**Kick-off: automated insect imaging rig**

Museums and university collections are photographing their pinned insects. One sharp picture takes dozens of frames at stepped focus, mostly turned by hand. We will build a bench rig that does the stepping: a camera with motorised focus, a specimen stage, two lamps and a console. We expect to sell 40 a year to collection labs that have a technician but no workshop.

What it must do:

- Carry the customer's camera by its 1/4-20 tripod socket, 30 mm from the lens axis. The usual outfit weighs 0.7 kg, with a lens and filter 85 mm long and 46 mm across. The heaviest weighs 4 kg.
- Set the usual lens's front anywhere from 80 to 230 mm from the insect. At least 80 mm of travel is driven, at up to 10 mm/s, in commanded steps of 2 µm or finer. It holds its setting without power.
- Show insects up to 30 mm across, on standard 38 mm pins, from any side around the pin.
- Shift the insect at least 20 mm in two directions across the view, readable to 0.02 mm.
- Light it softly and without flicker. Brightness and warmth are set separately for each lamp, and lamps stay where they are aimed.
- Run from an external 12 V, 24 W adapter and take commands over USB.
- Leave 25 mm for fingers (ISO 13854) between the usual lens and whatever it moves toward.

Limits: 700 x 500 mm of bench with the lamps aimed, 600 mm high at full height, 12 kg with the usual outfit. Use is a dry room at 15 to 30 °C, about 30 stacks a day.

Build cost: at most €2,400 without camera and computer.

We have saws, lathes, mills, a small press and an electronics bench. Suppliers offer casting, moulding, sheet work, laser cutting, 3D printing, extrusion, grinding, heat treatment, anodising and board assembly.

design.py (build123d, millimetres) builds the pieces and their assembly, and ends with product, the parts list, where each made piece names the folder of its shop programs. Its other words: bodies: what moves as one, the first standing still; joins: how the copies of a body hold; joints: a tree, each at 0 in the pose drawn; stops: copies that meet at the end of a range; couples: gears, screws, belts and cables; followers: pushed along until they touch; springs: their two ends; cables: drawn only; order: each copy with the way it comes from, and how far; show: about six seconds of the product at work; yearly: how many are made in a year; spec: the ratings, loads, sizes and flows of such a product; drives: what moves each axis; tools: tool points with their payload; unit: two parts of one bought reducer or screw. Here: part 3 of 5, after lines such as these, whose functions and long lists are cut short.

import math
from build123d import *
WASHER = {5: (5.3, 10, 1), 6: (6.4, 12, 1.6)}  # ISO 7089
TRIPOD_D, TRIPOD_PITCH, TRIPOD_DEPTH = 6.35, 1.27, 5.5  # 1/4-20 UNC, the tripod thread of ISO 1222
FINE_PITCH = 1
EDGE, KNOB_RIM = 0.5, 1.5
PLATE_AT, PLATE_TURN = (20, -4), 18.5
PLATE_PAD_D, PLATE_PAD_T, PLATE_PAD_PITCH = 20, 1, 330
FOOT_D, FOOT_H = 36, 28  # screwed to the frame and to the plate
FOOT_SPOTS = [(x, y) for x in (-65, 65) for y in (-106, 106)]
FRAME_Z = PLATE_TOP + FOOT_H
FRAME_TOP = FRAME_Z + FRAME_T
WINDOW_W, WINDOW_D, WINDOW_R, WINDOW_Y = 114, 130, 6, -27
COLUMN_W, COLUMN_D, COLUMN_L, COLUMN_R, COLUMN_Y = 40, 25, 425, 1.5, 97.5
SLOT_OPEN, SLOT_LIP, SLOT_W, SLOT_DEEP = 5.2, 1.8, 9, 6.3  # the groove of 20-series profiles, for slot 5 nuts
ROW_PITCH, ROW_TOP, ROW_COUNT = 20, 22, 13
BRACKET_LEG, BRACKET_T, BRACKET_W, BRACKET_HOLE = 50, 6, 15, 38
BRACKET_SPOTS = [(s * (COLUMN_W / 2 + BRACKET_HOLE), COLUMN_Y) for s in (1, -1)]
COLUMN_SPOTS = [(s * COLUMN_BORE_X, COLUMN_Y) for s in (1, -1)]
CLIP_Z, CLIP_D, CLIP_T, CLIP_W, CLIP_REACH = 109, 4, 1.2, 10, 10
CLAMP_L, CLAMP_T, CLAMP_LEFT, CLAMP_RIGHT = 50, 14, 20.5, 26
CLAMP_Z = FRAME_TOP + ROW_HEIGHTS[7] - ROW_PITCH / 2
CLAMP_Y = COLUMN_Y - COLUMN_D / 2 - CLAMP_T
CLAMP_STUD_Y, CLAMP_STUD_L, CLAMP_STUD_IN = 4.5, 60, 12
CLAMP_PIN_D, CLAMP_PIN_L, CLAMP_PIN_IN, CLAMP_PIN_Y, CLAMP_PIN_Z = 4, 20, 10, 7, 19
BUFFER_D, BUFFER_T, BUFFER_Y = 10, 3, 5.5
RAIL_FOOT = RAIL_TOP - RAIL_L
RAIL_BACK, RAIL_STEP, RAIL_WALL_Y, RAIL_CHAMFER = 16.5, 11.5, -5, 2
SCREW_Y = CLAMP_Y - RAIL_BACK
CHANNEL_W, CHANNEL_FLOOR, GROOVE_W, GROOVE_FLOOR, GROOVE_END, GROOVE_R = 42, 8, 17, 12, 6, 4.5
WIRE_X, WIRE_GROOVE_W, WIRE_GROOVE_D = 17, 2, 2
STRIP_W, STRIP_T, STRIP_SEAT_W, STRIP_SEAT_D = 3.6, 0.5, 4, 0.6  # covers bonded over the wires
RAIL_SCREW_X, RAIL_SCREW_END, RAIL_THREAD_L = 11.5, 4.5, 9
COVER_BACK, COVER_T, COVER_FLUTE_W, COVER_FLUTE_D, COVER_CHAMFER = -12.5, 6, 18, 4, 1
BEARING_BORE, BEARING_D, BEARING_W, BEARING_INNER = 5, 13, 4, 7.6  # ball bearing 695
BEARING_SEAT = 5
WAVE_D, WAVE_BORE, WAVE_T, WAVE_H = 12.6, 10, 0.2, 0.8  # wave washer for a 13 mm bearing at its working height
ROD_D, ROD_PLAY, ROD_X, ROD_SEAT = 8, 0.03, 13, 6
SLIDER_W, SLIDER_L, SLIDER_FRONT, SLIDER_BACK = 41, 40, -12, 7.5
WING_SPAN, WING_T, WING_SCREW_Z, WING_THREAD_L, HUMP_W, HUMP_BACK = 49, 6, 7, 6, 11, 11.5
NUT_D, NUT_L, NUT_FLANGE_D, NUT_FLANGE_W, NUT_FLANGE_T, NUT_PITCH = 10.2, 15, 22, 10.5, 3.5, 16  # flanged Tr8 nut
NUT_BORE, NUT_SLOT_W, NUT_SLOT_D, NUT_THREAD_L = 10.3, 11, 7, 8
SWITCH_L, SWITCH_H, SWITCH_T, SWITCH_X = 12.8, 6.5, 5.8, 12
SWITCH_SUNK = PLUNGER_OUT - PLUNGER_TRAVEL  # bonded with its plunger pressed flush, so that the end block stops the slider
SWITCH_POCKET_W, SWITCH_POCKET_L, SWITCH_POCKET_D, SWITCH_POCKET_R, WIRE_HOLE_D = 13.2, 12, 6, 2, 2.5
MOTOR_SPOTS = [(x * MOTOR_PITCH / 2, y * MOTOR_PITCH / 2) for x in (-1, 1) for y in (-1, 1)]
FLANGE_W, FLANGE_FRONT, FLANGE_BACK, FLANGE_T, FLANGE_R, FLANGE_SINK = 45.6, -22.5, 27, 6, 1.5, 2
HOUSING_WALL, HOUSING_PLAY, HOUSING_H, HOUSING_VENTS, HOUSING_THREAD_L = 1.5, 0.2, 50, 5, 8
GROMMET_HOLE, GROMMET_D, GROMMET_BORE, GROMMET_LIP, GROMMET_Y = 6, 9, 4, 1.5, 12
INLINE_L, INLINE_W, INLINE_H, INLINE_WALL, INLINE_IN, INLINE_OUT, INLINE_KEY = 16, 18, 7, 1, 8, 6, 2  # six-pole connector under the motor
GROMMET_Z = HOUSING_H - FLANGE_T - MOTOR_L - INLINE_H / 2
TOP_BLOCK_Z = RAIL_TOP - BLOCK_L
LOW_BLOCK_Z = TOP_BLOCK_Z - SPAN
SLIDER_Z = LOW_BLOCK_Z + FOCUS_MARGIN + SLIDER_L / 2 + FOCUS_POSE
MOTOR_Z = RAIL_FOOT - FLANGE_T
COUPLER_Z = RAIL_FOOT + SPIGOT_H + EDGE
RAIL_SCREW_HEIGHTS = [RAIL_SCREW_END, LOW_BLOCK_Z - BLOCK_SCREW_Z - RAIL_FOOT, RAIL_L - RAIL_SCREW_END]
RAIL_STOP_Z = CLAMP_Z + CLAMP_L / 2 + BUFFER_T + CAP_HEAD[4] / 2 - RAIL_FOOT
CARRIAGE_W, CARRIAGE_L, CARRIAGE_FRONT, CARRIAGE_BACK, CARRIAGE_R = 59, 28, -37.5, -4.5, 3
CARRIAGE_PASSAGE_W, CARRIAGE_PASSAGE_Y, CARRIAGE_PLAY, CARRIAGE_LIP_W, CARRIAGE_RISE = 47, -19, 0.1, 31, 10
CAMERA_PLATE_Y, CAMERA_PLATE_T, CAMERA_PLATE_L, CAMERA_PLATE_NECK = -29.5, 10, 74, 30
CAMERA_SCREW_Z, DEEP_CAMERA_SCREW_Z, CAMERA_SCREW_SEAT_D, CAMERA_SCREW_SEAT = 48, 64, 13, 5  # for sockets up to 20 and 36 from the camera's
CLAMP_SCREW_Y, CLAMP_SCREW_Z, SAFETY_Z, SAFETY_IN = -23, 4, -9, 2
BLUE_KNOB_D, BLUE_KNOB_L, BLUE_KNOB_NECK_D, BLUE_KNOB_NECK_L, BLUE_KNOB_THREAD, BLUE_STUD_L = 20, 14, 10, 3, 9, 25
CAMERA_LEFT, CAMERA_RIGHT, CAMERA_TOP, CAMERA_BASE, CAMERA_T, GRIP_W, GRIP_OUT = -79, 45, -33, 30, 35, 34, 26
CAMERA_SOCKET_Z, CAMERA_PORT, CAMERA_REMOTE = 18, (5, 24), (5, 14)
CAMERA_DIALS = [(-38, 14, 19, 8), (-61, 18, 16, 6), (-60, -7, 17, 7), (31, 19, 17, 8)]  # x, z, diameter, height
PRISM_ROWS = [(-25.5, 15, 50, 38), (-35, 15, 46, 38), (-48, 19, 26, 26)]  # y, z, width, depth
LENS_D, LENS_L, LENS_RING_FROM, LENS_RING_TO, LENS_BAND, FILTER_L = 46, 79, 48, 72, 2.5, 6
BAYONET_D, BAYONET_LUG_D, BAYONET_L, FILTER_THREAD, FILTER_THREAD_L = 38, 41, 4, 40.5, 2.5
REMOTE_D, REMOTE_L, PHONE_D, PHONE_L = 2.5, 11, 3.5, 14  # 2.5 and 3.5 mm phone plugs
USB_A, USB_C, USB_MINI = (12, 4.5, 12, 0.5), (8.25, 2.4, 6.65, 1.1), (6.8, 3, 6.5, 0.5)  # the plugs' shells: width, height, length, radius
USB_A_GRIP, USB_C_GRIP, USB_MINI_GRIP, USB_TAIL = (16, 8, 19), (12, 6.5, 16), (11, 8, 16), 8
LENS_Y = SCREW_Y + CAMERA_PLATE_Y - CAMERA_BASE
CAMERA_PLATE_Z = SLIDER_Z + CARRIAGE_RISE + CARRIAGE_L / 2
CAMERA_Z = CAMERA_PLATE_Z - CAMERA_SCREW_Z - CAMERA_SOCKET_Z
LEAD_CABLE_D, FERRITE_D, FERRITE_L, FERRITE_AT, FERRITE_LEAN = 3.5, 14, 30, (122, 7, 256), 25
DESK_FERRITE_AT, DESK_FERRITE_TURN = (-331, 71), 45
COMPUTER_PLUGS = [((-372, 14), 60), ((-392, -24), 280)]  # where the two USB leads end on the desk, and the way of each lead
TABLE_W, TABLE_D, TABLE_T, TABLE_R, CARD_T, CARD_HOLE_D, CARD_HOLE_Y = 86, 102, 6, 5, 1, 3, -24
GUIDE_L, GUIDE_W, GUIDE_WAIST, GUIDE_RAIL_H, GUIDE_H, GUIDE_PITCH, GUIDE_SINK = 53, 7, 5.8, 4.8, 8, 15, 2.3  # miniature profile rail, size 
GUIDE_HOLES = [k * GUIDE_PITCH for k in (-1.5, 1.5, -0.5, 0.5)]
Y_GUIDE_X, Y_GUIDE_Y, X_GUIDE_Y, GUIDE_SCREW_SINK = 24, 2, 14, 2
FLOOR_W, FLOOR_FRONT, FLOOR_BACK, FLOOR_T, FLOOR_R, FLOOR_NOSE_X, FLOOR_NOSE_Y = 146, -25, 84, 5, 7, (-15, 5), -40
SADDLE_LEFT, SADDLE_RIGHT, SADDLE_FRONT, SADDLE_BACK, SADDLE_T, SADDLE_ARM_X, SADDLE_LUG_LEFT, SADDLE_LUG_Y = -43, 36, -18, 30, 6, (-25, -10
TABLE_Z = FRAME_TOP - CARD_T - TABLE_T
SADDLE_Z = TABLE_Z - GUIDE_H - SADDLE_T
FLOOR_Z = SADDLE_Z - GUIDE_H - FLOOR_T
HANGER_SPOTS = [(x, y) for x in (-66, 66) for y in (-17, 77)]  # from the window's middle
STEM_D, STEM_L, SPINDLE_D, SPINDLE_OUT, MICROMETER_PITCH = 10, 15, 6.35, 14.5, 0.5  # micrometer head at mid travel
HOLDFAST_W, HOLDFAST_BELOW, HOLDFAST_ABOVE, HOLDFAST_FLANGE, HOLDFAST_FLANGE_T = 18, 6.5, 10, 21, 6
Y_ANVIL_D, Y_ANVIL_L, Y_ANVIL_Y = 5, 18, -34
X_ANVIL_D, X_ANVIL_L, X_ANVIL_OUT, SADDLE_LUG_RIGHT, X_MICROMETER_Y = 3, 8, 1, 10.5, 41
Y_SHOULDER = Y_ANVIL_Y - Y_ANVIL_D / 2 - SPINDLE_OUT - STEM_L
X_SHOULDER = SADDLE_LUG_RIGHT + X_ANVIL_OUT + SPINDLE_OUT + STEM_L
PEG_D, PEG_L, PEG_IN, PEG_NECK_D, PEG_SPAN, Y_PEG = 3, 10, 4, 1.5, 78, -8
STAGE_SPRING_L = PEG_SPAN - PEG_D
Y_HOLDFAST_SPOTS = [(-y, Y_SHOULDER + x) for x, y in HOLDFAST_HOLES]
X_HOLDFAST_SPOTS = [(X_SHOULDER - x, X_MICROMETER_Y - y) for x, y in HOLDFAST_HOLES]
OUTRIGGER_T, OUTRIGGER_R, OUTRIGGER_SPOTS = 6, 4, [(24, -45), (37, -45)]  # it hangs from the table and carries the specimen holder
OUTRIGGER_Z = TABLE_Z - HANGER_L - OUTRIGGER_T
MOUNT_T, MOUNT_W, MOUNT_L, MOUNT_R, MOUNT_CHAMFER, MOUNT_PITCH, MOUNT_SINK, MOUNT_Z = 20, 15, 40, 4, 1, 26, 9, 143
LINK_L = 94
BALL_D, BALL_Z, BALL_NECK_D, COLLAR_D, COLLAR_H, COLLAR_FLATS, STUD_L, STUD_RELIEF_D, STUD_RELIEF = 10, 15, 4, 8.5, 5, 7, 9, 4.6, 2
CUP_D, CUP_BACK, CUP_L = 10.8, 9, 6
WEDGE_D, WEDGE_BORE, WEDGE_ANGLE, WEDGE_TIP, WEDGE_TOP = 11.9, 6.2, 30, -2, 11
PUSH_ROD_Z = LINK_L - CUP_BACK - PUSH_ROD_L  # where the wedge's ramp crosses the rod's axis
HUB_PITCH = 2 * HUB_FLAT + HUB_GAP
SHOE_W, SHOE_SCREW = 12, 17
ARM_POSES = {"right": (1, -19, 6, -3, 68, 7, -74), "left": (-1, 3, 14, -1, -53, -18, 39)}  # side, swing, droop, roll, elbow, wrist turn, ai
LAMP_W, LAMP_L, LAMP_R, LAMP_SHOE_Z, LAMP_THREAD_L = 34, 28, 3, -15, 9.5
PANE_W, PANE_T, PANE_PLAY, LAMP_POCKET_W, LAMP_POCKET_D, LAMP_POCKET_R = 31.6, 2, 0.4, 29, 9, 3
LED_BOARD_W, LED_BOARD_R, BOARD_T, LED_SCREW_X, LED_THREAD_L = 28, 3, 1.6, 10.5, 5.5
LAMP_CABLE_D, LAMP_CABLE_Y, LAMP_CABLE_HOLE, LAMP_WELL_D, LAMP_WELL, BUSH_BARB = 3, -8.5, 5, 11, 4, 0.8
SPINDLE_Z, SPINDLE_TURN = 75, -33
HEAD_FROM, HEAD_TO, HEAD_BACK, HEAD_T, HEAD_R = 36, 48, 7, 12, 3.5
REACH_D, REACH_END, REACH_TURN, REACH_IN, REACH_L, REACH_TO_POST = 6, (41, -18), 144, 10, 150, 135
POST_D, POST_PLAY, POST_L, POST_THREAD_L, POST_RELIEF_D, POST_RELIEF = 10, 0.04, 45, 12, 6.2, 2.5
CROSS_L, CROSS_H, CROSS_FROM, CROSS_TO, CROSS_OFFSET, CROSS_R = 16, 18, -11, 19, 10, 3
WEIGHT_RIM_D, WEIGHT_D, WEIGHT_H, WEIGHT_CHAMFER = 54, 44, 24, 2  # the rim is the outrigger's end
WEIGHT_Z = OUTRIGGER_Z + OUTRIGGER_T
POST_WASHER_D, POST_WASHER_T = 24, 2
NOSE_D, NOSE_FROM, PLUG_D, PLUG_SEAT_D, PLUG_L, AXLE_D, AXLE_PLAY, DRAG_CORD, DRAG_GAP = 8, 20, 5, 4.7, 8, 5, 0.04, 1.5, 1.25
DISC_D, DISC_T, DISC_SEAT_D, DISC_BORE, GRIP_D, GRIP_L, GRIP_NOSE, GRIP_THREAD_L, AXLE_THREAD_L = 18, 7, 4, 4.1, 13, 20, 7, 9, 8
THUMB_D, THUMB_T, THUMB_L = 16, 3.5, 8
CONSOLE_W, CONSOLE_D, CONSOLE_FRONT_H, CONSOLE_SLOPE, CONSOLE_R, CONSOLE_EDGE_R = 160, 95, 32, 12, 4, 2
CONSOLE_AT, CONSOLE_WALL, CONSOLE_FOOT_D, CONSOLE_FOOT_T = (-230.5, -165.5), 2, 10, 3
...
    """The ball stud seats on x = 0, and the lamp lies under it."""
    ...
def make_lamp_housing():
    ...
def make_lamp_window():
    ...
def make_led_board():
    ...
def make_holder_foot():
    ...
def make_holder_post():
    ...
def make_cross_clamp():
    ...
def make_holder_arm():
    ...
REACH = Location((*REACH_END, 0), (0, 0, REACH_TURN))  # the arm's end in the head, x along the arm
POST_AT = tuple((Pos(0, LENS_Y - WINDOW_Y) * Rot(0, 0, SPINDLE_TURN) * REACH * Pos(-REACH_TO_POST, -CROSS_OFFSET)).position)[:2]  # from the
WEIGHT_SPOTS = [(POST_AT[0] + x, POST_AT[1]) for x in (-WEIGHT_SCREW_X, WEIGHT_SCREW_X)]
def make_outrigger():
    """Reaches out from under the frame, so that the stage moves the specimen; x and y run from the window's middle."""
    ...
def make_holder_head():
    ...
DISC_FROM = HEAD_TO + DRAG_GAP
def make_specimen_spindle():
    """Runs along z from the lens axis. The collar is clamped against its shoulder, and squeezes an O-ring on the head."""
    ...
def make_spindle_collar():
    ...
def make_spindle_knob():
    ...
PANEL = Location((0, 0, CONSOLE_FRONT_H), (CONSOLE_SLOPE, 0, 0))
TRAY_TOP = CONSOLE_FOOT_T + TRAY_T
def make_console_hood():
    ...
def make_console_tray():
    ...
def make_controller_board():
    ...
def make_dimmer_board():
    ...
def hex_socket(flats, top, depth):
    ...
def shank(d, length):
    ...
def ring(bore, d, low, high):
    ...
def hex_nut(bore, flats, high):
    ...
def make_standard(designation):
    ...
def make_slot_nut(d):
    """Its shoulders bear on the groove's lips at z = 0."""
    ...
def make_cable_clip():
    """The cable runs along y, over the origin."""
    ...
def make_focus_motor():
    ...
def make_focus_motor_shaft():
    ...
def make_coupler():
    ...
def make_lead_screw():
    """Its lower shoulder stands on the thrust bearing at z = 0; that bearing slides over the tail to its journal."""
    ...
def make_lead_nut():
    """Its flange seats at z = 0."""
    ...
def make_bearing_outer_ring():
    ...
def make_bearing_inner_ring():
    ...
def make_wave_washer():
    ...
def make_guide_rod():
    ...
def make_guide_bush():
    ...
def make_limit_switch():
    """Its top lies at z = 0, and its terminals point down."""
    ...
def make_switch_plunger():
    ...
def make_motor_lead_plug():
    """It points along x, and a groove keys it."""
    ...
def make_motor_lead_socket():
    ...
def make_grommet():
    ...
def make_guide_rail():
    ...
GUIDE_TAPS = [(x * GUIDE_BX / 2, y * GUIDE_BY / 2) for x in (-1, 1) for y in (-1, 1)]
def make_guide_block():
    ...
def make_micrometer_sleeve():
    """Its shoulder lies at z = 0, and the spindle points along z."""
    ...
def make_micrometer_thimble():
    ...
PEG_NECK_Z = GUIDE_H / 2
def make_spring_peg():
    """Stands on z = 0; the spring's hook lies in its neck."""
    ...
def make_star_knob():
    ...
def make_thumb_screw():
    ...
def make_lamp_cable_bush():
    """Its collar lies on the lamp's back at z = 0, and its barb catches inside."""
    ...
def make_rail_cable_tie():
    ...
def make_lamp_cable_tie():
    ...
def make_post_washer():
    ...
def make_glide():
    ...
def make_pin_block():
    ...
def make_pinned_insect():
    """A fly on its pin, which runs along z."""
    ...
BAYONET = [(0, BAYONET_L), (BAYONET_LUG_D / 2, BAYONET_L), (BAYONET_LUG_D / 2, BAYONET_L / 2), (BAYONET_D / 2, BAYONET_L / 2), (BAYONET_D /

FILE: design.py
def make_camera():
    """The lens axis is z, and the lens mount lies at z = 0; the top plate faces the front."""
    with BuildPart() as camera:
        with BuildSketch(Plane.XZ.offset(-CAMERA_BASE)) as plan:
            grip, waist = CAMERA_LEFT + GRIP_W, CAMERA_LEFT + GRIP_W + 8
            corners = [((CAMERA_LEFT + 1, CAMERA_T - 3), 12), ((waist, CAMERA_T), 40), ((CAMERA_RIGHT, CAMERA_T), 9), ((CAMERA_RIGHT, 0), 9), ((waist, 0), 7), ((grip - 3, -GRIP_OUT), 12), ((CAMERA_LEFT + 8, -GRIP_OUT), 13), ((CAMERA_LEFT, 0), 40)]
            Polygon(*[corner for corner, _ in reversed(corners)], align=None)
            for corner, radius in corners:
                fillet(plan.vertices().sort_by_distance((*corner, 0))[0], radius)
        extrude(amount=CAMERA_BASE - CAMERA_TOP, dir=FRONT)
        fillet(camera.faces().sort_by(Axis.Y)[0].edges(), 7)
        fillet(camera.faces().sort_by(Axis.Y)[-1].edges(), 3)
        for y, z, wide, deep in PRISM_ROWS:
            with BuildSketch(Plane.XZ.offset(-y)):
                with Locations((0, z)):
                    RectangleRounded(wide, deep, 4)
        loft(ruled=True)
        crown, shoe_z = PRISM_ROWS[-1][:2]
        block(-10.5, 10.5, crown - 3, crown, shoe_z - 8, shoe_z + 10)  # hot shoe, ISO 518
        block(-9.3, 9.3, crown - 2, crown - 0.5, shoe_z - 6, shoe_z + 10, Mode.SUBTRACT)
        block(-6.3, 6.3, crown - 3, crown - 2, shoe_z - 6, shoe_z + 10, Mode.SUBTRACT)
        with BuildSketch(Plane.XY.offset(CAMERA_T - 6)):  # eyecup
            with Locations((0, CAMERA_TOP - 2)):
                RectangleRounded(32, 22, 6)
        extrude(amount=11)
        with Locations((0, CAMERA_TOP - 2, CAMERA_T + 5)):
            Box(20, 13, 3, align=HANG, mode=Mode.SUBTRACT)
        block(-34, 35, -21, 25, CAMERA_T - 0.5, CAMERA_T, Mode.SUBTRACT)  # screen
        for x, y, r in ((-53, 6, 9), *[(x, y, 2.5) for x in (-59, -46) for y in (-12, 21)]):  # cursor pad and buttons
            with Locations((x, y, CAMERA_T)):
                Cylinder(r, 5, align=HANG)
        for x, z, d, high in CAMERA_DIALS:
            with Locations(facing((x, CAMERA_TOP + 3, z), FRONT)):
                Cylinder(d / 2 - 2, 3.5, align=STAND)
                with Locations((0, 0, 3.5)):
                    Cylinder(d / 2, high - 2, align=STAND)
                    Cylinder(d / 5, high - 1, align=STAND)
        revolve(half_section(*BAYONET), Axis.Z, mode=Mode.SUBTRACT)
        with Locations(facing((0, CAMERA_BASE, CAMERA_SOCKET_Z), BACK)):
            bored(TRIPOD_D, TRIPOD_DEPTH)
        with Locations(facing((CAMERA_RIGHT, *CAMERA_REMOTE), RIGHT)):
            bored(REMOTE_D, REMOTE_L + 1)
        wide, high, deep, r = USB_C
        with BuildSketch(Plane(facing((CAMERA_RIGHT, *CAMERA_PORT), RIGHT))):
            RectangleRounded(wide, high, r)
        extrude(amount=-deep - EDGE, mode=Mode.SUBTRACT)
    return camera.part


def make_camera_lens():
    r = LENS_D / 2
    with BuildPart() as lens:
        revolve(half_section(*BAYONET[:-1], (r + 2, 0), (r + 2, -4), (r, -6), (r, -LENS_RING_FROM), (r + 0.5, -LENS_RING_FROM - 0.5), (r + 0.5, 0.5 - LENS_RING_TO), (r, -LENS_RING_TO), (r, 1 - LENS_L), (r - 1, -LENS_L), (0, -LENS_L)), Axis.Z)
        with Locations(facing((0, 0, -LENS_L), DOWN)):
            bored(FILTER_THREAD, FILTER_THREAD_L + EDGE)
        with Locations((0, 0, -LENS_RING_FROM - 2)), PolarLocations(r + 0.5, 48):  # focusing ring
            Box(1, 1.2, LENS_RING_TO - LENS_RING_FROM - 4, align=HANG, mode=Mode.SUBTRACT)
        with Locations(facing((0, -r, -LENS_RING_FROM / 2 - 4), FRONT)):  # window of the distance scale
            Box(12, 16, 1, align=HANG, mode=Mode.SUBTRACT)
    return lens.part


def make_lens_ring():
    return ring(FILTER_THREAD + 0.1, LENS_D, -LENS_L - LENS_BAND, -LENS_L)


def make_lens_filter():
    r, top = LENS_D / 2, -LENS_L - LENS_BAND
    with BuildPart() as front:
        revolve(half_section((0, FILTER_THREAD_L - LENS_L), (FILTER_THREAD / 2, FILTER_THREAD_L - LENS_L), (FILTER_THREAD / 2, top), (r, top), (r, EDGE - LENS_L - FILTER_L), (r - EDGE, -LENS_L - FILTER_L), (r - 2, -LENS_L - FILTER_L), (r - 4, top - 2), (0, top - 2)), Axis.Z)
    return front.part


TRIPOD_SCREW_L = CAMERA_PLATE_T - CAMERA_SCREW_SEAT + TRIPOD_DEPTH - 1


def make_camera_screw():
    with BuildPart() as screw:
        revolve(half_section(*shank(TRIPOD_D, TRIPOD_SCREW_L), (TRIPOD_D / 2, 0), (6, 0), (6, 3.5), (5.5, 4), (0, 4)), Axis.Z)
        hex_socket(4, 4, 3)
    return screw.part


def usb_plug(shell, grip):
    """A moulded plug whose shell points down from z = 0."""
    (shell_w, shell_h, shell_l, shell_r), (wide, high, length), r = shell, grip, LEAD_CABLE_D / 2
    with BuildPart() as plug:
        with BuildSketch():
            RectangleRounded(wide, high, 0.3 * high)
        extrude(amount=length)
        with BuildSketch():
            RectangleRounded(shell_w, shell_h, shell_r)
        extrude(amount=-shell_l)
        with Locations((0, 0, length)):
            Cone(r + 1.2, r + 0.6, USB_TAIL, align=STAND)
            Cylinder(r, USB_TAIL, align=STAND, mode=Mode.SUBTRACT)
    return plug.part


def make_camera_plug():
    return usb_plug(USB_C, USB_C_GRIP)


def make_console_plug():
    return usb_plug(USB_MINI, USB_MINI_GRIP)


def make_computer_plug():
    return usb_plug(USB_A, USB_A_GRIP)


def make_ferrite():
    with BuildPart() as ferrite:
        Cylinder(FERRITE_D / 2, FERRITE_L)
        fillet(ferrite.edges().filter_by(GeomType.CIRCLE), 2.5)
        Hole(LEAD_CABLE_D / 2)
    return ferrite.part


def make_potentiometer():
    """Stands on its board at z = 0."""
    with BuildPart() as pot:
        Box(POT_W, POT_W + 1, POT_H, align=STAND)
        block(-4.2, 4.2, -POT_PIN_Y - 0.3, 0, 4, 5.6)
        with Locations((0, -POT_PIN_Y, 4)), GridLocations(POT_PIN_PITCH, 1, 3, 1):
            Box(0.9, 0.5, 7.5, align=HANG)
        with Locations((0, 0, POT_H)):
            Cylinder(POT_BUSH_D / 2, POT_BUSH_L, align=STAND)
            with GridLocations(2 * POT_LUG_X, 1, 2, 1):
                Box(0.8, 1.8, POT_H + 3.5, align=HANG)
        with Locations((0, 0, POT_H + POT_BUSH_L)):
            bored(POT_SHAFT_D + 0.1, POT_BUSH_L + 2)
    return pot.part


def make_potentiometer_shaft():
    top = POT_H + POT_SHAFT_L
    with BuildPart() as shaft:
        with Locations((0, 0, top)):
            Cylinder(POT_SHAFT_D / 2, POT_SHAFT_L + 1.8, align=HANG)
        chamfer(shaft.edges().group_by(Axis.Z)[-1], EDGE)
        block(-POT_SHAFT_D, POT_SHAFT_D, POT_FLAT - POT_SHAFT_D / 2, POT_SHAFT_D, top - POT_FLAT_L, top, Mode.SUBTRACT)
    return shaft.part


def make_potentiometer_nut():
    return hex_nut(POT_BUSH_D, POT_BUSH_D + 3, 2)


def make_dial():
    reach = POT_SHAFT_L - CONSOLE_WALL - DIAL_LIFT
    with BuildPart() as dial:
        Cylinder(DIAL_D / 2, DIAL_H, align=STAND)
        chamfer(dial.edges().group_by(Axis.Z)[-1], 0.8)
        with Locations((0, 0, 3)), PolarLocations(DIAL_D / 2 + 0.25, 15):
            Cylinder(0.8, DIAL_H, align=STAND, mode=Mode.SUBTRACT)
        with Locations(facing((0, 0, 0), DOWN)):
            bored(POT_BUSH_D + 3.4, 1.5)
            bored(POT_SHAFT_D, reach - POT_FLAT_L)
        with BuildSketch():
            Circle(POT_SHAFT_D / 2)
            with Locations((0, POT_FLAT)):
                Rectangle(POT_SHAFT_D, POT_SHAFT_D, mode=Mode.SUBTRACT)
        extrude(amount=reach, mode=Mode.SUBTRACT)
        block(-0.5, 0.5, 1, DIAL_D / 2, DIAL_H - 0.4, DIAL_H, Mode.SUBTRACT)  # pointer
    return dial.part


def make_round_socket(pins):
    """The panel's back lies on its flange at z = 0."""
    r = GX_THREAD / 2
    with BuildPart() as socket:
        revolve(half_section((0, -GX_BACK), (r, -GX_BACK), (r, -2), (GX_FLANGE / 2, -2), (GX_FLANGE / 2, 0), (r, 0), (r, GX_FRONT - 0.4), (r - 0.4, GX_FRONT), (GX_INSIDE / 2, GX_FRONT), (GX_INSIDE / 2, 1), (0, 1)), Axis.Z)
        with Locations((0, 0, -GX_BACK)), PolarLocations(2.7, pins):
            Cylinder(0.45, GX_CUP, align=HANG)
    return socket.part


def make_round_socket_nut():
    return hex_nut(GX_THREAD, GX_THREAD + 2, 2)


def make_round_plug():
    r, sleeve, tail = GX_THREAD / 2, GX_INSIDE / 2 - 0.15, GX_PLUG_L + 1
    with BuildPart() as plug:
        revolve(half_section((0, 1.2), (sleeve, 1.2), (sleeve, GX_FRONT), (r, GX_FRONT), (r, GX_RING_FROM), (GX_FLANGE / 2, GX_RING_FROM), (GX_FLANGE / 2, GX_FRONT + 3.5), (r + 0.5, GX_FRONT + 3.5), (r + 0.5, tail - 11),
                             (4.5, tail - 8), (4.5, tail), (2.1, tail), (2.1, tail - 6), (0, tail - 6)), Axis.Z)
        with Locations((0, 0, tail - 3.5)), GridLocations(10, 1, 2, 1):  # ears of the cable clamp
            Box(3, 5, 5)
    return plug.part


def make_shutter_socket():
    with BuildPart() as socket:
        Box(9, 10.5, JACK_DEPTH, align=HANG)
        Cylinder(JACK_THREAD / 2, JACK_NECK, align=STAND)
        with Locations((0, 0, -JACK_DEPTH)), PolarLocations(3.6, 3):
            Box(0.3, 1.2, 3.5, align=HANG)
        with Locations((0, 0, JACK_NECK)):
            bored(PHONE_D, PHONE_L + 0.2)
    return socket.part


def make_shutter_socket_nut():
    return hex_nut(JACK_THREAD, JACK_THREAD + 2, 1.8)


def make_supply_socket():
    r = SUPPLY_THREAD / 2
    with BuildPart() as socket:
        revolve(half_section((0, -SUPPLY_DEPTH), (3.25, -SUPPLY_DEPTH), (3.25, -8), (r, -8), (r, 0), (5, 0), (5, 2), (2.85, 2), (2.85, -7), (1, -7), (1, 1), (0, 1)), Axis.Z)
    return socket.part


def make_power_switch():
    with BuildPart() as switch:
        Box(ROCKER_W - 0.2, ROCKER_H - 0.3, ROCKER_DEPTH, align=HANG)
        Box(21, 15, 2, align=STAND)
        with BuildSketch(Plane.XZ):
            with BuildLine():
                Polyline((-8.3, 2), (8.3, 2), (8.3, 5), (0, 3.4), (-8.3, 3), close=True)
            make_face()
        extrude(amount=5, both=True)
        with Locations((0, 0, -ROCKER_DEPTH)), GridLocations(7, 1, 2, 1):
            Box(0.8, 4.8, 6, align=HANG)
    return switch.part


def make_stop_button():
    """Its collar lies on the panel at z = 0. A push latches it, and a twist frees it."""
    r, head = HALT_THREAD / 2, HALT_D / 2
    with BuildPart() as button:
        revolve(half_section((0, -HALT_DEPTH), (r, -HALT_DEPTH), (r, 0), (HALT_COLLAR_D / 2, 0), (HALT_COLLAR_D / 2, 2), (r, 2), (r, HALT_H / 2), (head, HALT_H / 2), (head, HALT_H - 3), (head - 3, HALT_H), (0, HALT_H)), Axis.Z)
        with Locations((0, 0, -HALT_DEPTH)), PolarLocations(3.6, 4):
            Box(0.5, 2, HALT_TAGS, align=HANG)
    return button.part


def make_stop_button_nut():
    return hex_nut(HALT_THREAD, HALT_THREAD + 3, 2)


# Where the copies stand

SIDES = (1, -1)
FLIP = Rot(0, 180, 0)
COLUMN = Pos(0, COLUMN_Y, FRAME_TOP)
CLAMP = Pos(0, CLAMP_Y, CLAMP_Z)
RAIL_KNOB = CLAMP * facing((JAW_BACK - WASHER[6][2], CLAMP_STUD_Y, 0), LEFT)
RAIL = Pos(0, SCREW_Y, RAIL_FOOT)
MOTOR = Pos(0, SCREW_Y, MOTOR_Z)
HOUSING = Pos(0, SCREW_Y, RAIL_FOOT - HOUSING_H)
BLOCKS = [Pos(0, SCREW_Y, LOW_BLOCK_Z), Pos(0, SCREW_Y, TOP_BLOCK_Z) * FLIP]
BEARINGS = [BLOCKS[0] * Pos(0, 0, -BEARING_SEAT), BLOCKS[1] * Pos(0, 0, WAVE_H - BEARING_SEAT)]  # the lower one takes the thrust; the upper one slides, and a wave washer presses it down
INLINE = HOUSING * Pos(-INLINE_L / 2, GROMMET_Y, GROMMET_Z)
SLIDER = Pos(0, SCREW_Y, SLIDER_Z)
CARRIAGE = SLIDER * Pos(0, 0, CARRIAGE_RISE)
NUT = SLIDER * Pos(0, 0, NUT_SLOT_D - SLIDER_L / 2)
CAMERA_PLATE = Pos(0, SCREW_Y + CAMERA_PLATE_Y, CAMERA_PLATE_Z)
CAMERA = Pos(0, LENS_Y, CAMERA_Z)
STAGE = Pos(0, WINDOW_Y)
FLOOR_TOP, SADDLE_TOP = FLOOR_Z + FLOOR_T, SADDLE_Z + SADDLE_T
GUIDES = [*[STAGE * Pos(s * Y_GUIDE_X, Y_GUIDE_Y, FLOOR_TOP) * Rot(0, 0, 90) for s in SIDES], *[STAGE * Pos(0, s * X_GUIDE_Y, SADDLE_TOP) for s in SIDES]]
HOLDFASTS = [STAGE * Pos(0, Y_SHOULDER, SADDLE_TOP + HOLDFAST_FLANGE_T - HOLDFAST_ABOVE) * Rot(0, 0, 90), STAGE * Pos(X_SHOULDER, X_MICROMETER_Y, TABLE_Z - HOLDFAST_ABOVE) * Rot(0, 0, 180)]
SPINDLE = Pos(0, LENS_Y, SPINDLE_Z) * Rot(0, 0, SPINDLE_TURN)
AXLE = SPINDLE * facing((0, 0, 0), RIGHT)
CROSS = SPINDLE * REACH * Pos(-REACH_TO_POST, -CROSS_OFFSET)
WEIGHT = STAGE * Pos(*POST_AT, WEIGHT_Z)
CONSOLE = Pos(*CONSOLE_AT) * Rot(0, 0, PLATE_TURN)
DIALS = [CONSOLE * PANEL * Pos(x, DIAL_Y) for x in DIAL_XS]
POTS = [dial * Pos(0, 0, -CONSOLE_WALL - POT_H) for dial in DIALS]
CONTROLLER = CONSOLE * Pos(*CONTROLLER_AT, CONSOLE_FOOT_T + STANDOFF_H)
DIMMER = CONSOLE * PANEL * Pos(0, DIAL_Y, -CONSOLE_WALL - POT_H - BOARD_T)


def on_column(side, z, out=0):
    """On a side of the column, over its groove; x runs up."""
    return facing((side * (COLUMN_W / 2 + out), COLUMN_Y, z), (side, 0, 0), UP)


def port(x, out=0):
    """On the inside of the console's back."""
    return CONSOLE * facing((x, CONSOLE_D - CONSOLE_WALL + out, PORT_Z), BACK)


def on_desk(at, turn, z):
    """Lying flat, with z along its lead."""
    return Pos(*at, z) * Rot(0, 0, turn) * facing((0, 0, 0), RIGHT)


def arm_frames(side, swing, droop, roll, elbow, turn, aim):
    hub = Pos(side * (COLUMN_W / 2 + MOUNT_T + BALL_Z), COLUMN_Y, MOUNT_Z) * Rot(0, 0, 90 - 90 * side + swing) * Rot(0, droop, 0) * Rot(roll, 0, 0) * Pos(LINK_L, 0)
    lower = hub * Pos(0, 0, -HUB_PITCH) * Rot(0, 0, 180 + elbow)
    shoe = lower * Pos(LINK_L + BALL_Z, 0) * Rot(turn, 0, 0)
    lamp = shoe * Pos(SHOE_SCREW, 0, -(SHOE_W + LAMP_W) / 2) * Rot(0, 0, aim) * facing((-LAMP_SHOE_Z, 0, 0), RIGHT)
    return hub, [hub * facing((0, 0, 0), LEFT, UP), lower * facing((0, 0, 0), RIGHT, DOWN)], shoe, lamp

ELBOWS, LINK_PAIRS, SHOES, LAMPS = zip(*[arm_frames(*pose) for pose in ARM_POSES.values()])
LINKS = [link for pair in LINK_PAIRS for link in pair]  # right upper arm, right forearm, left upper arm, left forearm
STUDS = [stud for s, shoe in zip(SIDES, SHOES) for stud in (on_column(s, MOUNT_Z, MOUNT_T), shoe * facing((0, 0, 0), LEFT))]
BRACKET_Z = FRAME_TOP + BRACKET_HOLE
MOUNT_HEIGHTS = [MOUNT_Z - MOUNT_PITCH / 2, MOUNT_Z + MOUNT_PITCH / 2]
ROUND_PORTS = [*LAMP_PORTS, RAIL_PORT]
SWITCHES = [end * Pos(SWITCH_X, COVER_BACK + SWITCH_POCKET_D - SWITCH_T / 2, -SWITCH_SUNK) for end in BLOCKS]
BLUE_STUD_X = CAMERA_PLATE_NECK / 2 + BLUE_STUD_L
THUMB_STAND = THUMB_L + (POST_D - POST_PLAY) / 2, THUMB_L + CROSS_OFFSET + REACH_D / 2

PLACES = {
    "Base plate": [PLATE * Pos(0, 0, PLATE_PAD_T)],
    "Plate pad": [PLATE * Pos(x * PLATE_PAD_PITCH / 2, y * PLATE_PAD_PITCH / 2, PLATE_PAD_T) for x in SIDES for y in SIDES],
    "Stage frame": [Pos(0, 0, FRAME_Z)],
    "Frame foot": at_height(FOOT_SPOTS, FRAME_Z - FOOT_H),
    "Foot screw": at_height(FOOT_SPOTS, FRAME_TOP),
    "Plate screw": at_height(FOOT_SPOTS, PLATE_PAD_T, DOWN),
    "Column": [COLUMN],
    "Column screw": at_height(COLUMN_SPOTS, FRAME_Z, DOWN),
    "Column cap": [COLUMN * Pos(0, 0, COLUMN_L)],
    "Column bracket": [COLUMN * Rot(0, 0, 90 - 90 * s) * Pos(COLUMN_W / 2, 0) for s in SIDES],
    "Bracket foot washer": at_height(BRACKET_SPOTS, FRAME_TOP + BRACKET_T),
    "Bracket foot screw": at_height(BRACKET_SPOTS, FRAME_TOP + BRACKET_T + WASHER[6][2]),
    "Bracket washer": [on_column(s, BRACKET_Z, BRACKET_T) for s in SIDES],
    "Bracket screw": [on_column(s, BRACKET_Z, BRACKET_T + WASHER[5][2]) for s in SIDES],
    "Slot nut": [on_column(s, z, -SLOT_LIP) for z in (BRACKET_Z, *MOUNT_HEIGHTS) for s in SIDES],
    "Clip nut": [on_column(s, CLIP_Z, -SLOT_LIP) for s in SIDES],
    "Cable clip": [facing((s * COLUMN_W / 2, COLUMN_Y + CLIP_REACH, CLIP_Z), (s, 0, 0), FRONT) for s in SIDES],
    "Clip screw": [on_column(s, CLIP_Z, 2 * CLIP_T) for s in SIDES],

    "Rail clamp": [CLAMP],
    "Clamp washer": [facing((0, COLUMN_Y + COLUMN_D / 2, CLAMP_Z + s * ROW_PITCH / 2), BACK) for s in SIDES],
    "Clamp screw": [facing((0, COLUMN_Y + COLUMN_D / 2 + WASHER[6][2], CLAMP_Z + s * ROW_PITCH / 2), BACK) for s in SIDES],
    "Clamp stud": [CLAMP * facing((STUD_HEAD_X, CLAMP_STUD_Y, 0), LEFT)],
    "Jaw pin": [CLAMP * facing((CLAMP_PIN_IN - CLAMP_LEFT, CLAMP_PIN_Y, s * CLAMP_PIN_Z), LEFT) for s in SIDES],
    "Rail buffer": [CLAMP * facing((s * RAIL_SCREW_X, BUFFER_Y, CLAMP_L / 2), DOWN) for s in SIDES],
    "Jaw washer": [RAIL_KNOB * Pos(0, 0, -WASHER[6][2])],
    "Jaw spring": [RAIL_KNOB],
    "Rail clamp jaw": [CLAMP],
    "Rail clamp knob": [RAIL_KNOB],

    "Rail base": [RAIL],
    "Rail cover": [RAIL],
    "Short wire cover": [RAIL * facing((WIRE_X, CHANNEL_FLOOR + STRIP_SEAT_D, 0), FRONT, UP)],
    "Long wire cover": [RAIL * facing((-WIRE_X, CHANNEL_FLOOR + STRIP_SEAT_D, 0), FRONT, UP)],
    "Rail screw": [RAIL * facing((s * RAIL_SCREW_X, RAIL_BACK, z), BACK) for z in RAIL_SCREW_HEIGHTS for s in SIDES],
    "Rail stop screw": [RAIL * facing((s * RAIL_SCREW_X, RAIL_BACK, RAIL_STOP_Z), BACK) for s in SIDES],
    "Cover screw": [RAIL * facing((0, COVER_BACK - COVER_T + COVER_FLUTE_D, z), FRONT) for z in RAIL_SCREW_HEIGHTS[1:]],
    "End block": BLOCKS,
    "Bearing outer ring": BEARINGS,
    "Bearing inner ring": BEARINGS,
    "Wave washer": [BLOCKS[1] * Pos(0, 0, -BEARING_SEAT)],
    "Limit switch": SWITCHES,
    "Switch plunger": SWITCHES,
    "Guide rod": [BLOCKS[0] * Pos(s * ROD_X, 0, -ROD_SEAT) for s in SIDES],
    "Rod screw": [end * facing((s * ROD_X, (ROD_D - ROD_PLAY) / 2 + 3, -ROD_SEAT / 2), BACK) for end in BLOCKS for s in SIDES],
    "Lead screw": [BEARINGS[0] * Pos(0, 0, BEARING_W)],
    "Coupler": [Pos(0, SCREW_Y, COUPLER_Z)],
    "Motor plate": [MOTOR],
    "Focus motor": [MOTOR],
    "Focus motor shaft": [MOTOR],
    "Motor screw": [MOTOR * Pos(x, y, FLANGE_T - FLANGE_SINK) for x, y in MOTOR_SPOTS],
    "Motor lead socket": [INLINE],
    "Motor lead plug": [INLINE],
    "Motor cover": [HOUSING],
    "Motor cover screw": [HOUSING * facing((s * HOUSING_X, 0, HOUSING_H - FLANGE_T / 2), (s, 0, 0)) for s in SIDES],
    "Grommet": [HOUSING * facing((-HOUSING_X, GROMMET_Y, GROMMET_Z), LEFT)],
    "Rail cable tie": [HOUSING * facing((HOUSING_WALL + GROMMET_LIP - HOUSING_X, GROMMET_Y, GROMMET_Z), RIGHT)],

    "Slider": [SLIDER],
    "Guide bush": [SLIDER * facing((s * ROD_X, 0, k * SLIDER_L / 2), (0, 0, k)) for k in SIDES for s in SIDES],
    "Lead nut": [NUT],
    "Lead nut screw": [NUT * facing((0, s * NUT_PITCH / 2, -NUT_FLANGE_T), DOWN) for s in SIDES],
    "Carriage": [CARRIAGE],
    "Carriage screw": [CARRIAGE * facing((s * CARRIAGE_W / 2, WING_Y, k * WING_SCREW_Z), (s, 0, 0)) for s in SIDES for k in SIDES],
    "Camera plate": [CAMERA_PLATE],
    "Camera screw": [CAMERA_PLATE * facing((0, CAMERA_PLATE_T - CAMERA_SCREW_SEAT, -CAMERA_SCREW_Z), BACK)],
    "Camera clamp stud": [CARRIAGE * facing((BLUE_STUD_X, CLAMP_SCREW_Y, CLAMP_SCREW_Z), RIGHT)],
    "Camera clamp knob": [CARRIAGE * facing((BLUE_STUD_X - BLUE_KNOB_THREAD, CLAMP_SCREW_Y, CLAMP_SCREW_Z), RIGHT)],
    "Plate stop knob": [CAMERA_PLATE * Pos(0, CAMERA_PLATE_T / 2)],
    "Plate safety screw": [CARRIAGE * facing((-CARRIAGE_W / 2, SAFETY_Y, SAFETY_Z), LEFT)],
    "Camera": [CAMERA],
    "Camera lens": [CAMERA],
    "Lens ring": [CAMERA],
    "Lens filter": [CAMERA],
    "Camera plug": [CAMERA * facing((CAMERA_RIGHT, *CAMERA_PORT), RIGHT)],
    "Ferrite": [Pos(*FERRITE_AT) * Rot(0, -FERRITE_LEAN, 0), on_desk(DESK_FERRITE_AT, DESK_FERRITE_TURN, FERRITE_D / 2)],
    "Computer plug": [on_desk(at, turn, USB_A_GRIP[1] / 2) for at, turn in COMPUTER_PLUGS],

    "Stage floor": [STAGE * Pos(0, 0, FLOOR_Z)],
    "Stage hanger": [STAGE * spot for spot in (*at_height(HANGER_SPOTS, FLOOR_TOP), *at_height(OUTRIGGER_SPOTS, WEIGHT_Z))],
    "Floor screw": [STAGE * spot for spot in at_height(HANGER_SPOTS, FLOOR_Z, DOWN)],
    "Hanger screw": [STAGE * spot for spot in at_height(HANGER_SPOTS, FRAME_TOP)],
    "Stage saddle": [STAGE * Pos(0, 0, SADDLE_Z)],
    "Stage table": [STAGE * Pos(0, 0, TABLE_Z)],
    "Guide rail": GUIDES,
    "Guide block": GUIDES,
    "Guide rail screw": [guide * Pos(x, 0, GUIDE_RAIL_H - GUIDE_SINK) for guide in GUIDES for x in GUIDE_HOLES],
    "Guide block screw": [guide * Pos(x, y, GUIDE_H + TABLE_T - GUIDE_SCREW_SINK) for guide in GUIDES for x, y in GUIDE_TAPS],
    "Micrometer bracket": HOLDFASTS,
    "Micrometer bracket screw": [STAGE * spot for spot in (*at_height(Y_HOLDFAST_SPOTS, SADDLE_Z, DOWN), *at_height(X_HOLDFAST_SPOTS, TABLE_Z + TABLE_T))],
    "Micrometer set screw": [bracket * facing((STEM_L / 2, -STEM_D / 2 - 4, 0), FRONT) for bracket in HOLDFASTS],
    "Micrometer sleeve": [bracket * facing((0, 0, 0), RIGHT) for bracket in HOLDFASTS],
    "Micrometer thimble": [bracket * facing((0, 0, 0), RIGHT) for bracket in HOLDFASTS],
    "Saddle anvil": [STAGE * facing((SADDLE_LUG_RIGHT + X_ANVIL_OUT - X_ANVIL_L, X_MICROMETER_Y, SADDLE_Z + SADDLE_T / 2), RIGHT)],
    "Floor anvil": [STAGE * Pos(0, Y_ANVIL_Y, FLOOR_Z)],
    "Spring peg": [STAGE * peg for peg in (Pos(0, Y_PEG + PEG_SPAN, FLOOR_TOP), facing((0, Y_PEG, SADDLE_Z), DOWN), Pos(-PEG_SPAN / 2, 0, SADDLE_TOP), facing((PEG_SPAN / 2, 0, TABLE_Z), DOWN))],
    "Stage spring": [STAGE * facing((0, Y_PEG + PEG_D / 2, FLOOR_TOP + PEG_NECK_Z), BACK), STAGE * facing((-STAGE_SPRING_L / 2, 0, SADDLE_TOP + PEG_NECK_Z), RIGHT)],
    "Outrigger": [STAGE * Pos(0, 0, OUTRIGGER_Z)],
    "Outrigger screw": [STAGE * spot for spot in (*at_height(OUTRIGGER_SPOTS, TABLE_Z + TABLE_T), *at_height([*OUTRIGGER_SPOTS, *WEIGHT_SPOTS], OUTRIGGER_Z, DOWN))],
    "Glide": [STAGE * Pos(*POST_AT, OUTRIGGER_Z)],
    "Background card": [STAGE * Pos(0, 0, TABLE_Z + TABLE_T)],
    "Diffuser tube": [Pos(0, LENS_Y, FRAME_TOP) * Rot(0, 0, SPINDLE_TURN)],

    "Arm mount": [on_column(s, MOUNT_Z) for s in SIDES],
    "Mount screw": [on_column(s, z, MOUNT_T - MOUNT_SINK) for s in SIDES for z in MOUNT_HEIGHTS],
    "Ball stud": STUDS,
    "Ball socket": [link * Pos(0, 0, LINK_L) for link in LINKS],
    "Ball cup": [link * Pos(0, 0, LINK_L - CUP_BACK) for link in LINKS],
    "Push rod": [link * Pos(0, 0, PUSH_ROD_Z) for link in LINKS],
    "Arm tube": LINKS,
    "Elbow hub": LINKS,
    "Elbow wedge": [link * facing((0, 0, 0), RIGHT, FRONT) for link in LINKS],
    "Friction washer": [elbow * Pos(0, 0, -HUB_PITCH / 2) for elbow in ELBOWS],
    "Elbow bolt": [elbow * facing((0, 0, -HUB_PITCH - WEDGE_TOP), DOWN) for elbow in ELBOWS],
    "Elbow washer": [elbow * Pos(0, 0, WEDGE_TOP) for elbow in ELBOWS],
    "Star knob": [elbow * Pos(0, 0, WEDGE_TOP + WASHER[6][2]) for elbow in ELBOWS],
    "Lamp shoe": SHOES,
    "Lamp screw": [shoe * Pos(SHOE_SCREW, 0, SHOE_W / 2) for shoe in SHOES],
    "Lamp housing": LAMPS,
    "LED board": [lamp * Pos(0, 0, -LAMP_POCKET_D) for lamp in LAMPS],
    "LED board screw": [lamp * Pos(s * LED_SCREW_X, 0, BOARD_T - LAMP_POCKET_D) for lamp in LAMPS for s in SIDES],
    "Lamp cable bush": [lamp * Pos(0, LAMP_CABLE_Y, -LAMP_L) for lamp in LAMPS],
    "Lamp cable tie": [lamp * Pos(0, LAMP_CABLE_Y, BUSH_BARB - LAMP_POCKET_D - LAMP_WELL) for lamp in LAMPS],
    "Lamp window": [lamp * Pos(0, 0, -PANE_T) for lamp in LAMPS],

    "Holder foot": [WEIGHT],
    "Post washer": [WEIGHT * Pos(0, 0, WEIGHT_H)],
    "Holder post": [WEIGHT * Pos(0, 0, WEIGHT_H + POST_WASHER_T)],
    "Cross clamp": [CROSS],
    "Thumb screw": [CROSS * facing((0, -THUMB_STAND[0], 0), FRONT), CROSS * facing((0, THUMB_STAND[1], 0), BACK)],
    "Holder arm": [SPINDLE * REACH * facing((0, 0, 0), LEFT)],
    "Holder head": [SPINDLE],
    "Head set screw": [SPINDLE * REACH * Pos(-REACH_IN / 2, 0, REACH_D / 2 + 3)],
    "Specimen spindle": [AXLE],
    "Drag ring": [AXLE * Pos(0, 0, HEAD_TO + DRAG_GAP / 2)],
    "Spindle collar": [AXLE * Pos(0, 0, DISC_FROM)],
    "Spindle knob": [AXLE * Pos(0, 0, DISC_FROM + DISC_T)],
    "Pin block": [AXLE * Pos(0, 0, NOSE_FROM)],
    "Pinned insect": [AXLE],

    "Console hood": [CONSOLE],
    "Console tray": [CONSOLE * Pos(0, 0, CONSOLE_FOOT_T)],
    "Console foot": [CONSOLE * Pos(x, y, CONSOLE_FOOT_T) for x, y in CONSOLE_FOOT_SPOTS],
    "Hood insert": [CONSOLE * spot for spot in at_height(BOSS_SPOTS, TRAY_TOP, DOWN)],
    "Tray screw": [CONSOLE * spot for spot in at_height(BOSS_SPOTS, CONSOLE_FOOT_T, DOWN)],
    "Standoff": [CONSOLE * Pos(x, y, CONSOLE_FOOT_T) for x, y in STANDOFF_SPOTS],
    "Controller board": [CONTROLLER],
    "Board screw": [CONTROLLER * Pos(x, y, BOARD_T) for x, y in CONTROLLER_HOLES],
    "Dimmer board": [DIMMER],
    "Potentiometer": POTS,
    "Potentiometer shaft": POTS,
    "Potentiometer nut": DIALS,
    "Dial": [dial * Pos(0, 0, DIAL_LIFT) for dial in DIALS],
    "Pilot lamp": [CONSOLE * PANEL * Pos(0, PILOT_Y, -CONSOLE_WALL - PILOT_FLANGE_T)],
    "Lamp socket": [port(x) for x in LAMP_PORTS],
    "Rail socket": [port(RAIL_PORT)],
    "Round socket nut": [port(x, CONSOLE_WALL) for x in ROUND_PORTS],
    "Lamp plug": [port(x) for x in LAMP_PORTS],
    "Rail plug": [port(RAIL_PORT)],
    "Shutter socket": [port(SHUTTER_PORT)],
    "Shutter socket nut": [port(SHUTTER_PORT, CONSOLE_WALL)],
    "Console plug": [CONSOLE * facing((USB_SOCKET_X, CONTROLLER_AT[1], USB_Z), LEFT)],
    "Supply socket": [port(SUPPLY_PORT, CONSOLE_WALL)],
    "Supply socket nut": [port(SUPPLY_PORT) * FLIP],
    "Power switch": [port(ROCKER_PORT, CONSOLE_WALL)],
    "Stop button": [CONSOLE * PANEL * Pos(*HALT_AT)],
    "Stop button nut": [CONSOLE * PANEL * Pos(*HALT_AT, -CONSOLE_WALL) * FLIP],
}

STANDARD = {
    "Plate pad": f"FOOT {PLATE_PAD_D}x{PLATE_PAD_T}", "Rail buffer": f"FOOT {BUFFER_D}x{BUFFER_T}", "Console foot": f"FOOT {CONSOLE_FOOT_D}x{CONSOLE_FOOT_T}",
    "Foot screw": "ISO10642 M6x20", "Plate screw": "ISO10642 M6x20", "Column screw": "ISO10642 M6x25", "Bracket foot washer": "ISO7089 M6", "Bracket foot screw": "ISO4762 M6x14", "Bracket washer": "ISO7089 M5", "Bracket screw": "ISO4762 M5x12",
    "Clip screw": "ISO7380 M4x8", "Clamp washer": "ISO7089 M6", "Jaw washer": "ISO7089 M6", "Clamp screw": "ISO4762 M6x35", "Clamp stud": f"ISO7380 M6x{CLAMP_STUD_L}", "Jaw pin": f"ISO2338 {CLAMP_PIN_D}x{CLAMP_PIN_L}",
    "Rail screw": "ISO10642 M3x16", "Rail stop screw": "ISO4762 M4x8", "Cover screw": "ISO7380 M3x8", "Rod screw": "ISO4026 M3x3", "Motor screw": "ISO7380 M3x8", "Motor cover screw": "ISO7380 M3x8",
    "Lead nut screw": "ISO4762 M3x10", "Carriage screw": "ISO10642 M3x10", "Camera clamp stud": f"ISO4026 M5x{BLUE_STUD_L}",
    "Floor screw": "ISO10642 M4x12", "Hanger screw": "ISO10642 M4x16", "Guide rail screw": "ISO4762 M2x6", "Guide block screw": "ISO4762 M2x6", "Micrometer bracket screw": "ISO10642 M3x12", "Micrometer set screw": "ISO4026 M3x4",
    "Saddle anvil": f"ISO2338 {X_ANVIL_D}x{X_ANVIL_L}", "Floor anvil": f"ISO2338 {Y_ANVIL_D}x{Y_ANVIL_L}", "Outrigger screw": "ISO10642 M4x12",
    "Mount screw": "ISO4762 M5x16", "Elbow bolt": "ISO7380 M6x50", "Elbow washer": "ISO7089 M6", "Lamp screw": "ISO10642 M4x20", "LED board screw": "ISO4762 M2x6",
    "Head set screw": "ISO4026 M3x3", "Drag ring": f"ORING {AXLE_D}x{DRAG_CORD}", "Pilot lamp": f"LED {PILOT_D}",
    "Hood insert": f"INSERT M3x{INSERT_L}", "Tray screw": "ISO7380 M3x6", "Standoff": f"STANDOFF M3x{STANDOFF_H}", "Board screw": "ISO7380 M3x6", "Supply socket nut": f"ISO4035 M{SUPPLY_THREAD}x{FINE_PITCH}",
}


def placed(name, piece=None):
    piece = make_standard(STANDARD[name]) if piece is None else piece
    return [place * piece for place in PLACES[name]]


if __name__ == "__main__":
    assembly = Compound(children=[
        *placed("Base plate", make_base_plate()),  # Base plate
        *placed("Plate pad"),  # Plate pad
        *placed("Stage frame", make_stage_frame()),  # Stage frame
        *placed("Frame foot", make_frame_foot()),  # Frame foot
        *placed("Foot screw"),  # Foot screw
        *placed("Plate screw"),  # Plate screw
        *placed("Column", make_column()),  # Column
        *placed("Column screw"),  # Column screw
        *placed("Column cap", make_column_cap()),  # Column cap
        *placed("Column bracket", make_column_bracket()),  # Column bracket
        *placed("Bracket foot washer"),  # Bracket foot washer
        *placed("Bracket foot screw"),  # Bracket foot screw
        *placed("Bracket washer"),  # Bracket washer
        *placed("Bracket screw"),  # Bracket screw
        *placed("Slot nut", make_slot_nut(5)),  # Slot nut
        *placed("Clip nut", make_slot_nut(4)),  # Clip nut
        *placed("Cable clip", make_cable_clip()),  # Cable clip
        *placed("Clip screw"),  # Clip screw
        *placed("Rail clamp", make_rail_clamp()),  # Rail clamp
        *placed("Clamp washer"),  # Clamp washer
        *placed("Clamp screw"),  # Clamp screw
        *placed("Clamp stud"),  # Clamp stud
        *placed("Jaw pin"),  # Jaw pin
        *placed("Rail buffer"),  # Rail buffer
        *placed("Jaw washer"),  # Jaw washer
        *placed("Jaw spring", make_jaw_spring()),  # Jaw spring
        *placed("Rail clamp jaw", make_rail_clamp_jaw()),  # Rail clamp jaw
        *placed("Rail clamp knob", make_rail_clamp_knob()),  # Rail clamp knob
        *placed("Rail base", make_rail_base()),  # Rail base
        *placed("Rail cover", make_rail_cover()),  # Rail cover
        *placed("Short wire cover", make_short_wire_cover()),  # Short wire cover
        *placed("Long wire cover", make_long_wire_cover()),  # Long wire cover
        *placed("Rail screw"),  # Rail screw
        *placed("Rail stop screw"),  # Rail stop screw
        *placed("Cover screw"),  # Cover screw
        *placed("End block", make_end_block()),  # End block
        *placed("Bearing outer ring", make_bearing_outer_ring()),  # Bearing outer ring
        *placed("Bearing inner ring", make_bearing_inner_ring()),  # Bearing inner ring
        *placed("Wave washer", make_wave_washer()),  # Wave washer
        *placed("Limit switch", make_limit_switch()),  # Limit switch
        *placed("Switch plunger", make_switch_plunger()),  # Switch plunger
        *placed("Guide rod", make_guide_rod()),  # Guide rod
        *placed("Rod screw"),  # Rod screw
        *placed("Lead screw", make_lead_screw()),  # Lead screw
        *placed("Coupler", make_coupler()),  # Coupler
        *placed("Motor plate", make_motor_plate()),  # Motor plate
        *placed("Focus motor", make_focus_motor()),  # Focus motor
        *placed("Focus motor shaft", make_focus_motor_shaft()),  # Focus motor shaft
        *placed("Motor screw"),  # Motor screw
        *placed("Motor lead socket", make_motor_lead_socket()),  # Motor lead socket
        *placed("Motor lead plug", make_motor_lead_plug()),  # Motor lead plug
        *placed("Motor cover", make_motor_cover()),  # Motor cover
        *placed("Motor cover screw"),  # Motor cover screw
        *placed("Grommet", make_grommet()),  # Grommet
        *placed("Rail cable tie", make_rail_cable_tie()),  # Rail cable tie
        *placed("Slider", make_slider()),  # Slider
        *placed("Guide bush", make_guide_bush()),  # Guide bush
        *placed("Lead nut", make_lead_nut()),  # Lead nut
        *placed("Lead nut screw"),  # Lead nut screw
        *placed("Carriage", make_carriage()),  # Carriage
        *placed("Carriage screw"),  # Carriage screw
        *placed("Camera plate", make_camera_plate()),  # Camera plate
        *placed("Camera screw", make_camera_screw()),  # Camera screw
        *placed("Camera clamp stud"),  # Camera clamp stud
        *placed("Camera clamp knob", make_camera_clamp_knob()),  # Camera clamp knob
        *placed("Plate stop knob", make_plate_stop_knob()),  # Plate stop knob
        *placed("Plate safety screw", make_plate_safety_screw()),  # Plate safety screw
        *placed("Camera", make_camera()),  # Camera
        *placed("Camera lens", make_camera_lens()),  # Camera lens
        *placed("Lens ring", make_lens_ring()),  # Lens ring
        *placed("Lens filter", make_lens_filter()),  # Lens filter
        *placed("Camera plug", make_camera_plug()),  # Camera plug
        *placed("Ferrite", make_ferrite()),  # Ferrite
        *placed("Computer plug", make_computer_plug()),  # Computer plug
        *placed("Stage floor", make_stage_floor()),  # Stage floor
        *placed("Stage hanger", make_stage_hanger()),  # Stage hanger
        *placed("Floor screw"),  # Floor screw
        *placed("Hanger screw"),  # Hanger screw
        *placed("Stage saddle", make_stage_saddle()),  # Stage saddle
        *placed("Stage table", make_stage_table()),  # Stage table
        *placed("Guide rail", make_guide_rail()),  # Guide rail
        *placed("Guide block", make_guide_block()),  # Guide block
        *placed("Guide rail screw"),  # Guide rail screw
        *placed("Guide block screw"),  # Guide block screw
        *placed("Micrometer bracket", make_micrometer_bracket()),  # Micrometer bracket
        *placed("Micrometer bracket screw"),  # Micrometer bracket screw
        *placed("Micrometer set screw"),  # Micrometer set screw
        *placed("Micrometer sleeve", make_micrometer_sleeve()),  # Micrometer sleeve
        *placed("Micrometer thimble", make_micrometer_thimble()),  # Micrometer thimble
        *placed("Saddle anvil"),  # Saddle anvil
        *placed("Floor anvil"),  # Floor anvil
        *placed("Spring peg", make_spring_peg()),  # Spring peg
        *placed("Stage spring", make_stage_spring()),  # Stage spring
        *placed("Outrigger", make_outrigger()),  # Outrigger
        *placed("Outrigger screw"),  # Outrigger screw
        *placed("Glide", make_glide()),  # Glide
        *placed("Background card", make_background_card()),  # Background card
        *placed("Diffuser tube", make_diffuser_tube()),  # Diffuser tube
        *placed("Arm mount", make_arm_mount()),  # Arm mount
        *placed("Mount screw"),  # Mount screw
        *placed("Ball stud", make_ball_stud()),  # Ball stud
        *placed("Ball socket", make_ball_socket()),  # Ball socket
        *placed("Ball cup", make_ball_cup()),  # Ball cup
        *placed("Push rod", make_push_rod()),  # Push rod
        *placed("Arm tube", make_arm_tube()),  # Arm tube
        *placed("Elbow hub", make_elbow_hub()),  # Elbow hub
        *placed("Elbow wedge", make_elbow_wedge()),  # Elbow wedge
        *placed("Friction washer", make_friction_washer()),  # Friction washer
        *placed("Elbow bolt"),  # Elbow bolt
        *placed("Elbow washer"),  # Elbow washer
        *placed("Star knob", make_star_knob()),  # Star knob
        *placed("Lamp shoe", make_lamp_shoe()),  # Lamp shoe
        *placed("Lamp screw"),  # Lamp screw
        *placed("Lamp housing", make_lamp_housing()),  # Lamp housing
        *placed("LED board", make_led_board()),  # LED board
        *placed("LED board screw"),  # LED board screw
        *placed("Lamp cable bush", make_lamp_cable_bush()),  # Lamp cable bush
        *placed("Lamp cable tie", make_lamp_cable_tie()),  # Lamp cable tie
        *placed("Lamp window", make_lamp_window()),  # Lamp window
        *placed("Holder foot", make_holder_foot()),  # Holder foot
        *placed("Post washer", make_post_washer()),  # Post washer
        *placed("Holder post", make_holder_post()),  # Holder post
        *placed("Cross clamp", make_cross_clamp()),  # Cross clamp
        *placed("Thumb screw", make_thumb_screw()),  # Thumb screw
        *placed("Holder arm", make_holder_arm()),  # Holder arm
        *placed("Holder head", make_holder_head()),  # Holder head
        *placed("Head set screw"),  # Head set screw
        *placed("Specimen spindle", make_specimen_spindle()),  # Specimen spindle
        *placed("Drag ring"),  # Drag ring
        *placed("Spindle collar", make_spindle_collar()),  # Spindle collar
        *placed("Spindle knob", make_spindle_knob()),  # Spindle knob
        *placed("Pin block", make_pin_block()),  # Pin block
        *placed("Pinned insect", make_pinned_insect()),  # Pinned insect
        *placed("Console hood", make_console_hood()),  # Console hood
        *placed("Console tray", make_console_tray()),  # Console tray
        *placed("Console foot"),  # Console foot
        *placed("Hood insert"),  # Hood insert
        *placed("Tray screw"),  # Tray screw
        *placed("Standoff"),  # Standoff
        *placed("Controller board", make_controller_board()),  # Controller board
        *placed("Board screw"),  # Board screw
        *placed("Dimmer board", make_dimmer_board()),  # Dimmer board

        *placed("Potentiometer", make_potentiometer()),  # Potentiometer
        *placed("Potentiometer shaft", make_potentiometer_shaft()),  # Potentiometer shaft
        *placed("Potentiometer nut", make_potentiometer_nut()),  # Potentiometer nut
        *placed("Dial", make_dial()),  # Dial
        *placed("Pilot lamp"),  # Pilot lamp
        *placed("Lamp socket", make_round_socket(3)),  # Lamp socket
        *placed("Rail socket", make_round_socket(6)),  # Rail socket
        *placed("Round socket nut", make_round_socket_nut()),  # Round socket nut
        *placed("Lamp plug", make_round_plug()),  # Lamp plug
        *placed("Rail plug", make_round_plug()),  # Rail plug
        *placed("Shutter socket", make_shutter_socket()),  # Shutter socket
        *placed("Shutter socket nut", make_shutter_socket_nut()),  # Shutter socket nut
        *placed("Console plug", make_console_plug()),  # Console plug
        *placed("Supply socket", make_supply_socket()),  # Supply socket
        *placed("Supply socket nut"),  # Supply socket nut
        *placed("Power switch", make_power_switch()),  # Power switch
        *placed("Stop button", make_stop_button()),  # Stop button
        *placed("Stop button nut", make_stop_button_nut()),  # Stop button nut
    ])


def copies(name, *numbers):
    return [f"{name}-{k}" for k in numbers or range(1, len(PLACES[name]) + 1)]


def every(*names):
    return [copy for name in names for copy in copies(name)]


def spot(frame, x=0, y=0, z=0):
    return [round(v, 4) for v in (frame * Pos(x, y, z)).position]


def way(frame, direction=UP):
    return [round(v, 6) for v in (frame * Pos(*direction)).position - frame.position]


def made(name, material, finish, **more):
    return {name: {"folder": name.lower().replace(" ", "_"), "material": material, "finish": finish, **more}}


def bought(name, sold_as, material, finish, grams, **more):
    return {name: {"bought": sold_as, "material": material, "finish": finish, "grams": grams, **more}}


def thread(male, d, pitch, start, end):
    return {"male": male, "d": d, "pitch": pitch, "from": list(start), "to": list(end)}


def along_z(male, d, pitch, z0, z1, x=0, y=0):
    return thread(male, d, pitch, (x, y, z0), (x, y, z1))


ALUMINIUM, STEEL, STAINLESS, HARD_STAINLESS = "aluminium 6061-T6", "free-cutting steel 11SMnPb30", "stainless steel 303", "stainless steel 420"
BLACK, GREY, SLATE, BLUE = "#151515 anodised", "#77727f anodised", "#65708a anodised", "#0a86c0 anodised"
MOTOR_UNIT = "NEMA stepper motor 17, 42 x 34, D shaft 5, 0.26 N m, 1 A a phase, for a 12 V driver"
SCREW_UNIT = "lead screw Tr8x2 with flanged bronze nut, ends turned to 5"
SWITCH_UNIT = "subminiature microswitch 12.8 x 6.5 x 5.8, 1 A 125 V"
GUIDE_UNIT = f"profile rail and carriage miniature 7, standard, {GUIDE_L} long, 0.98 kN"
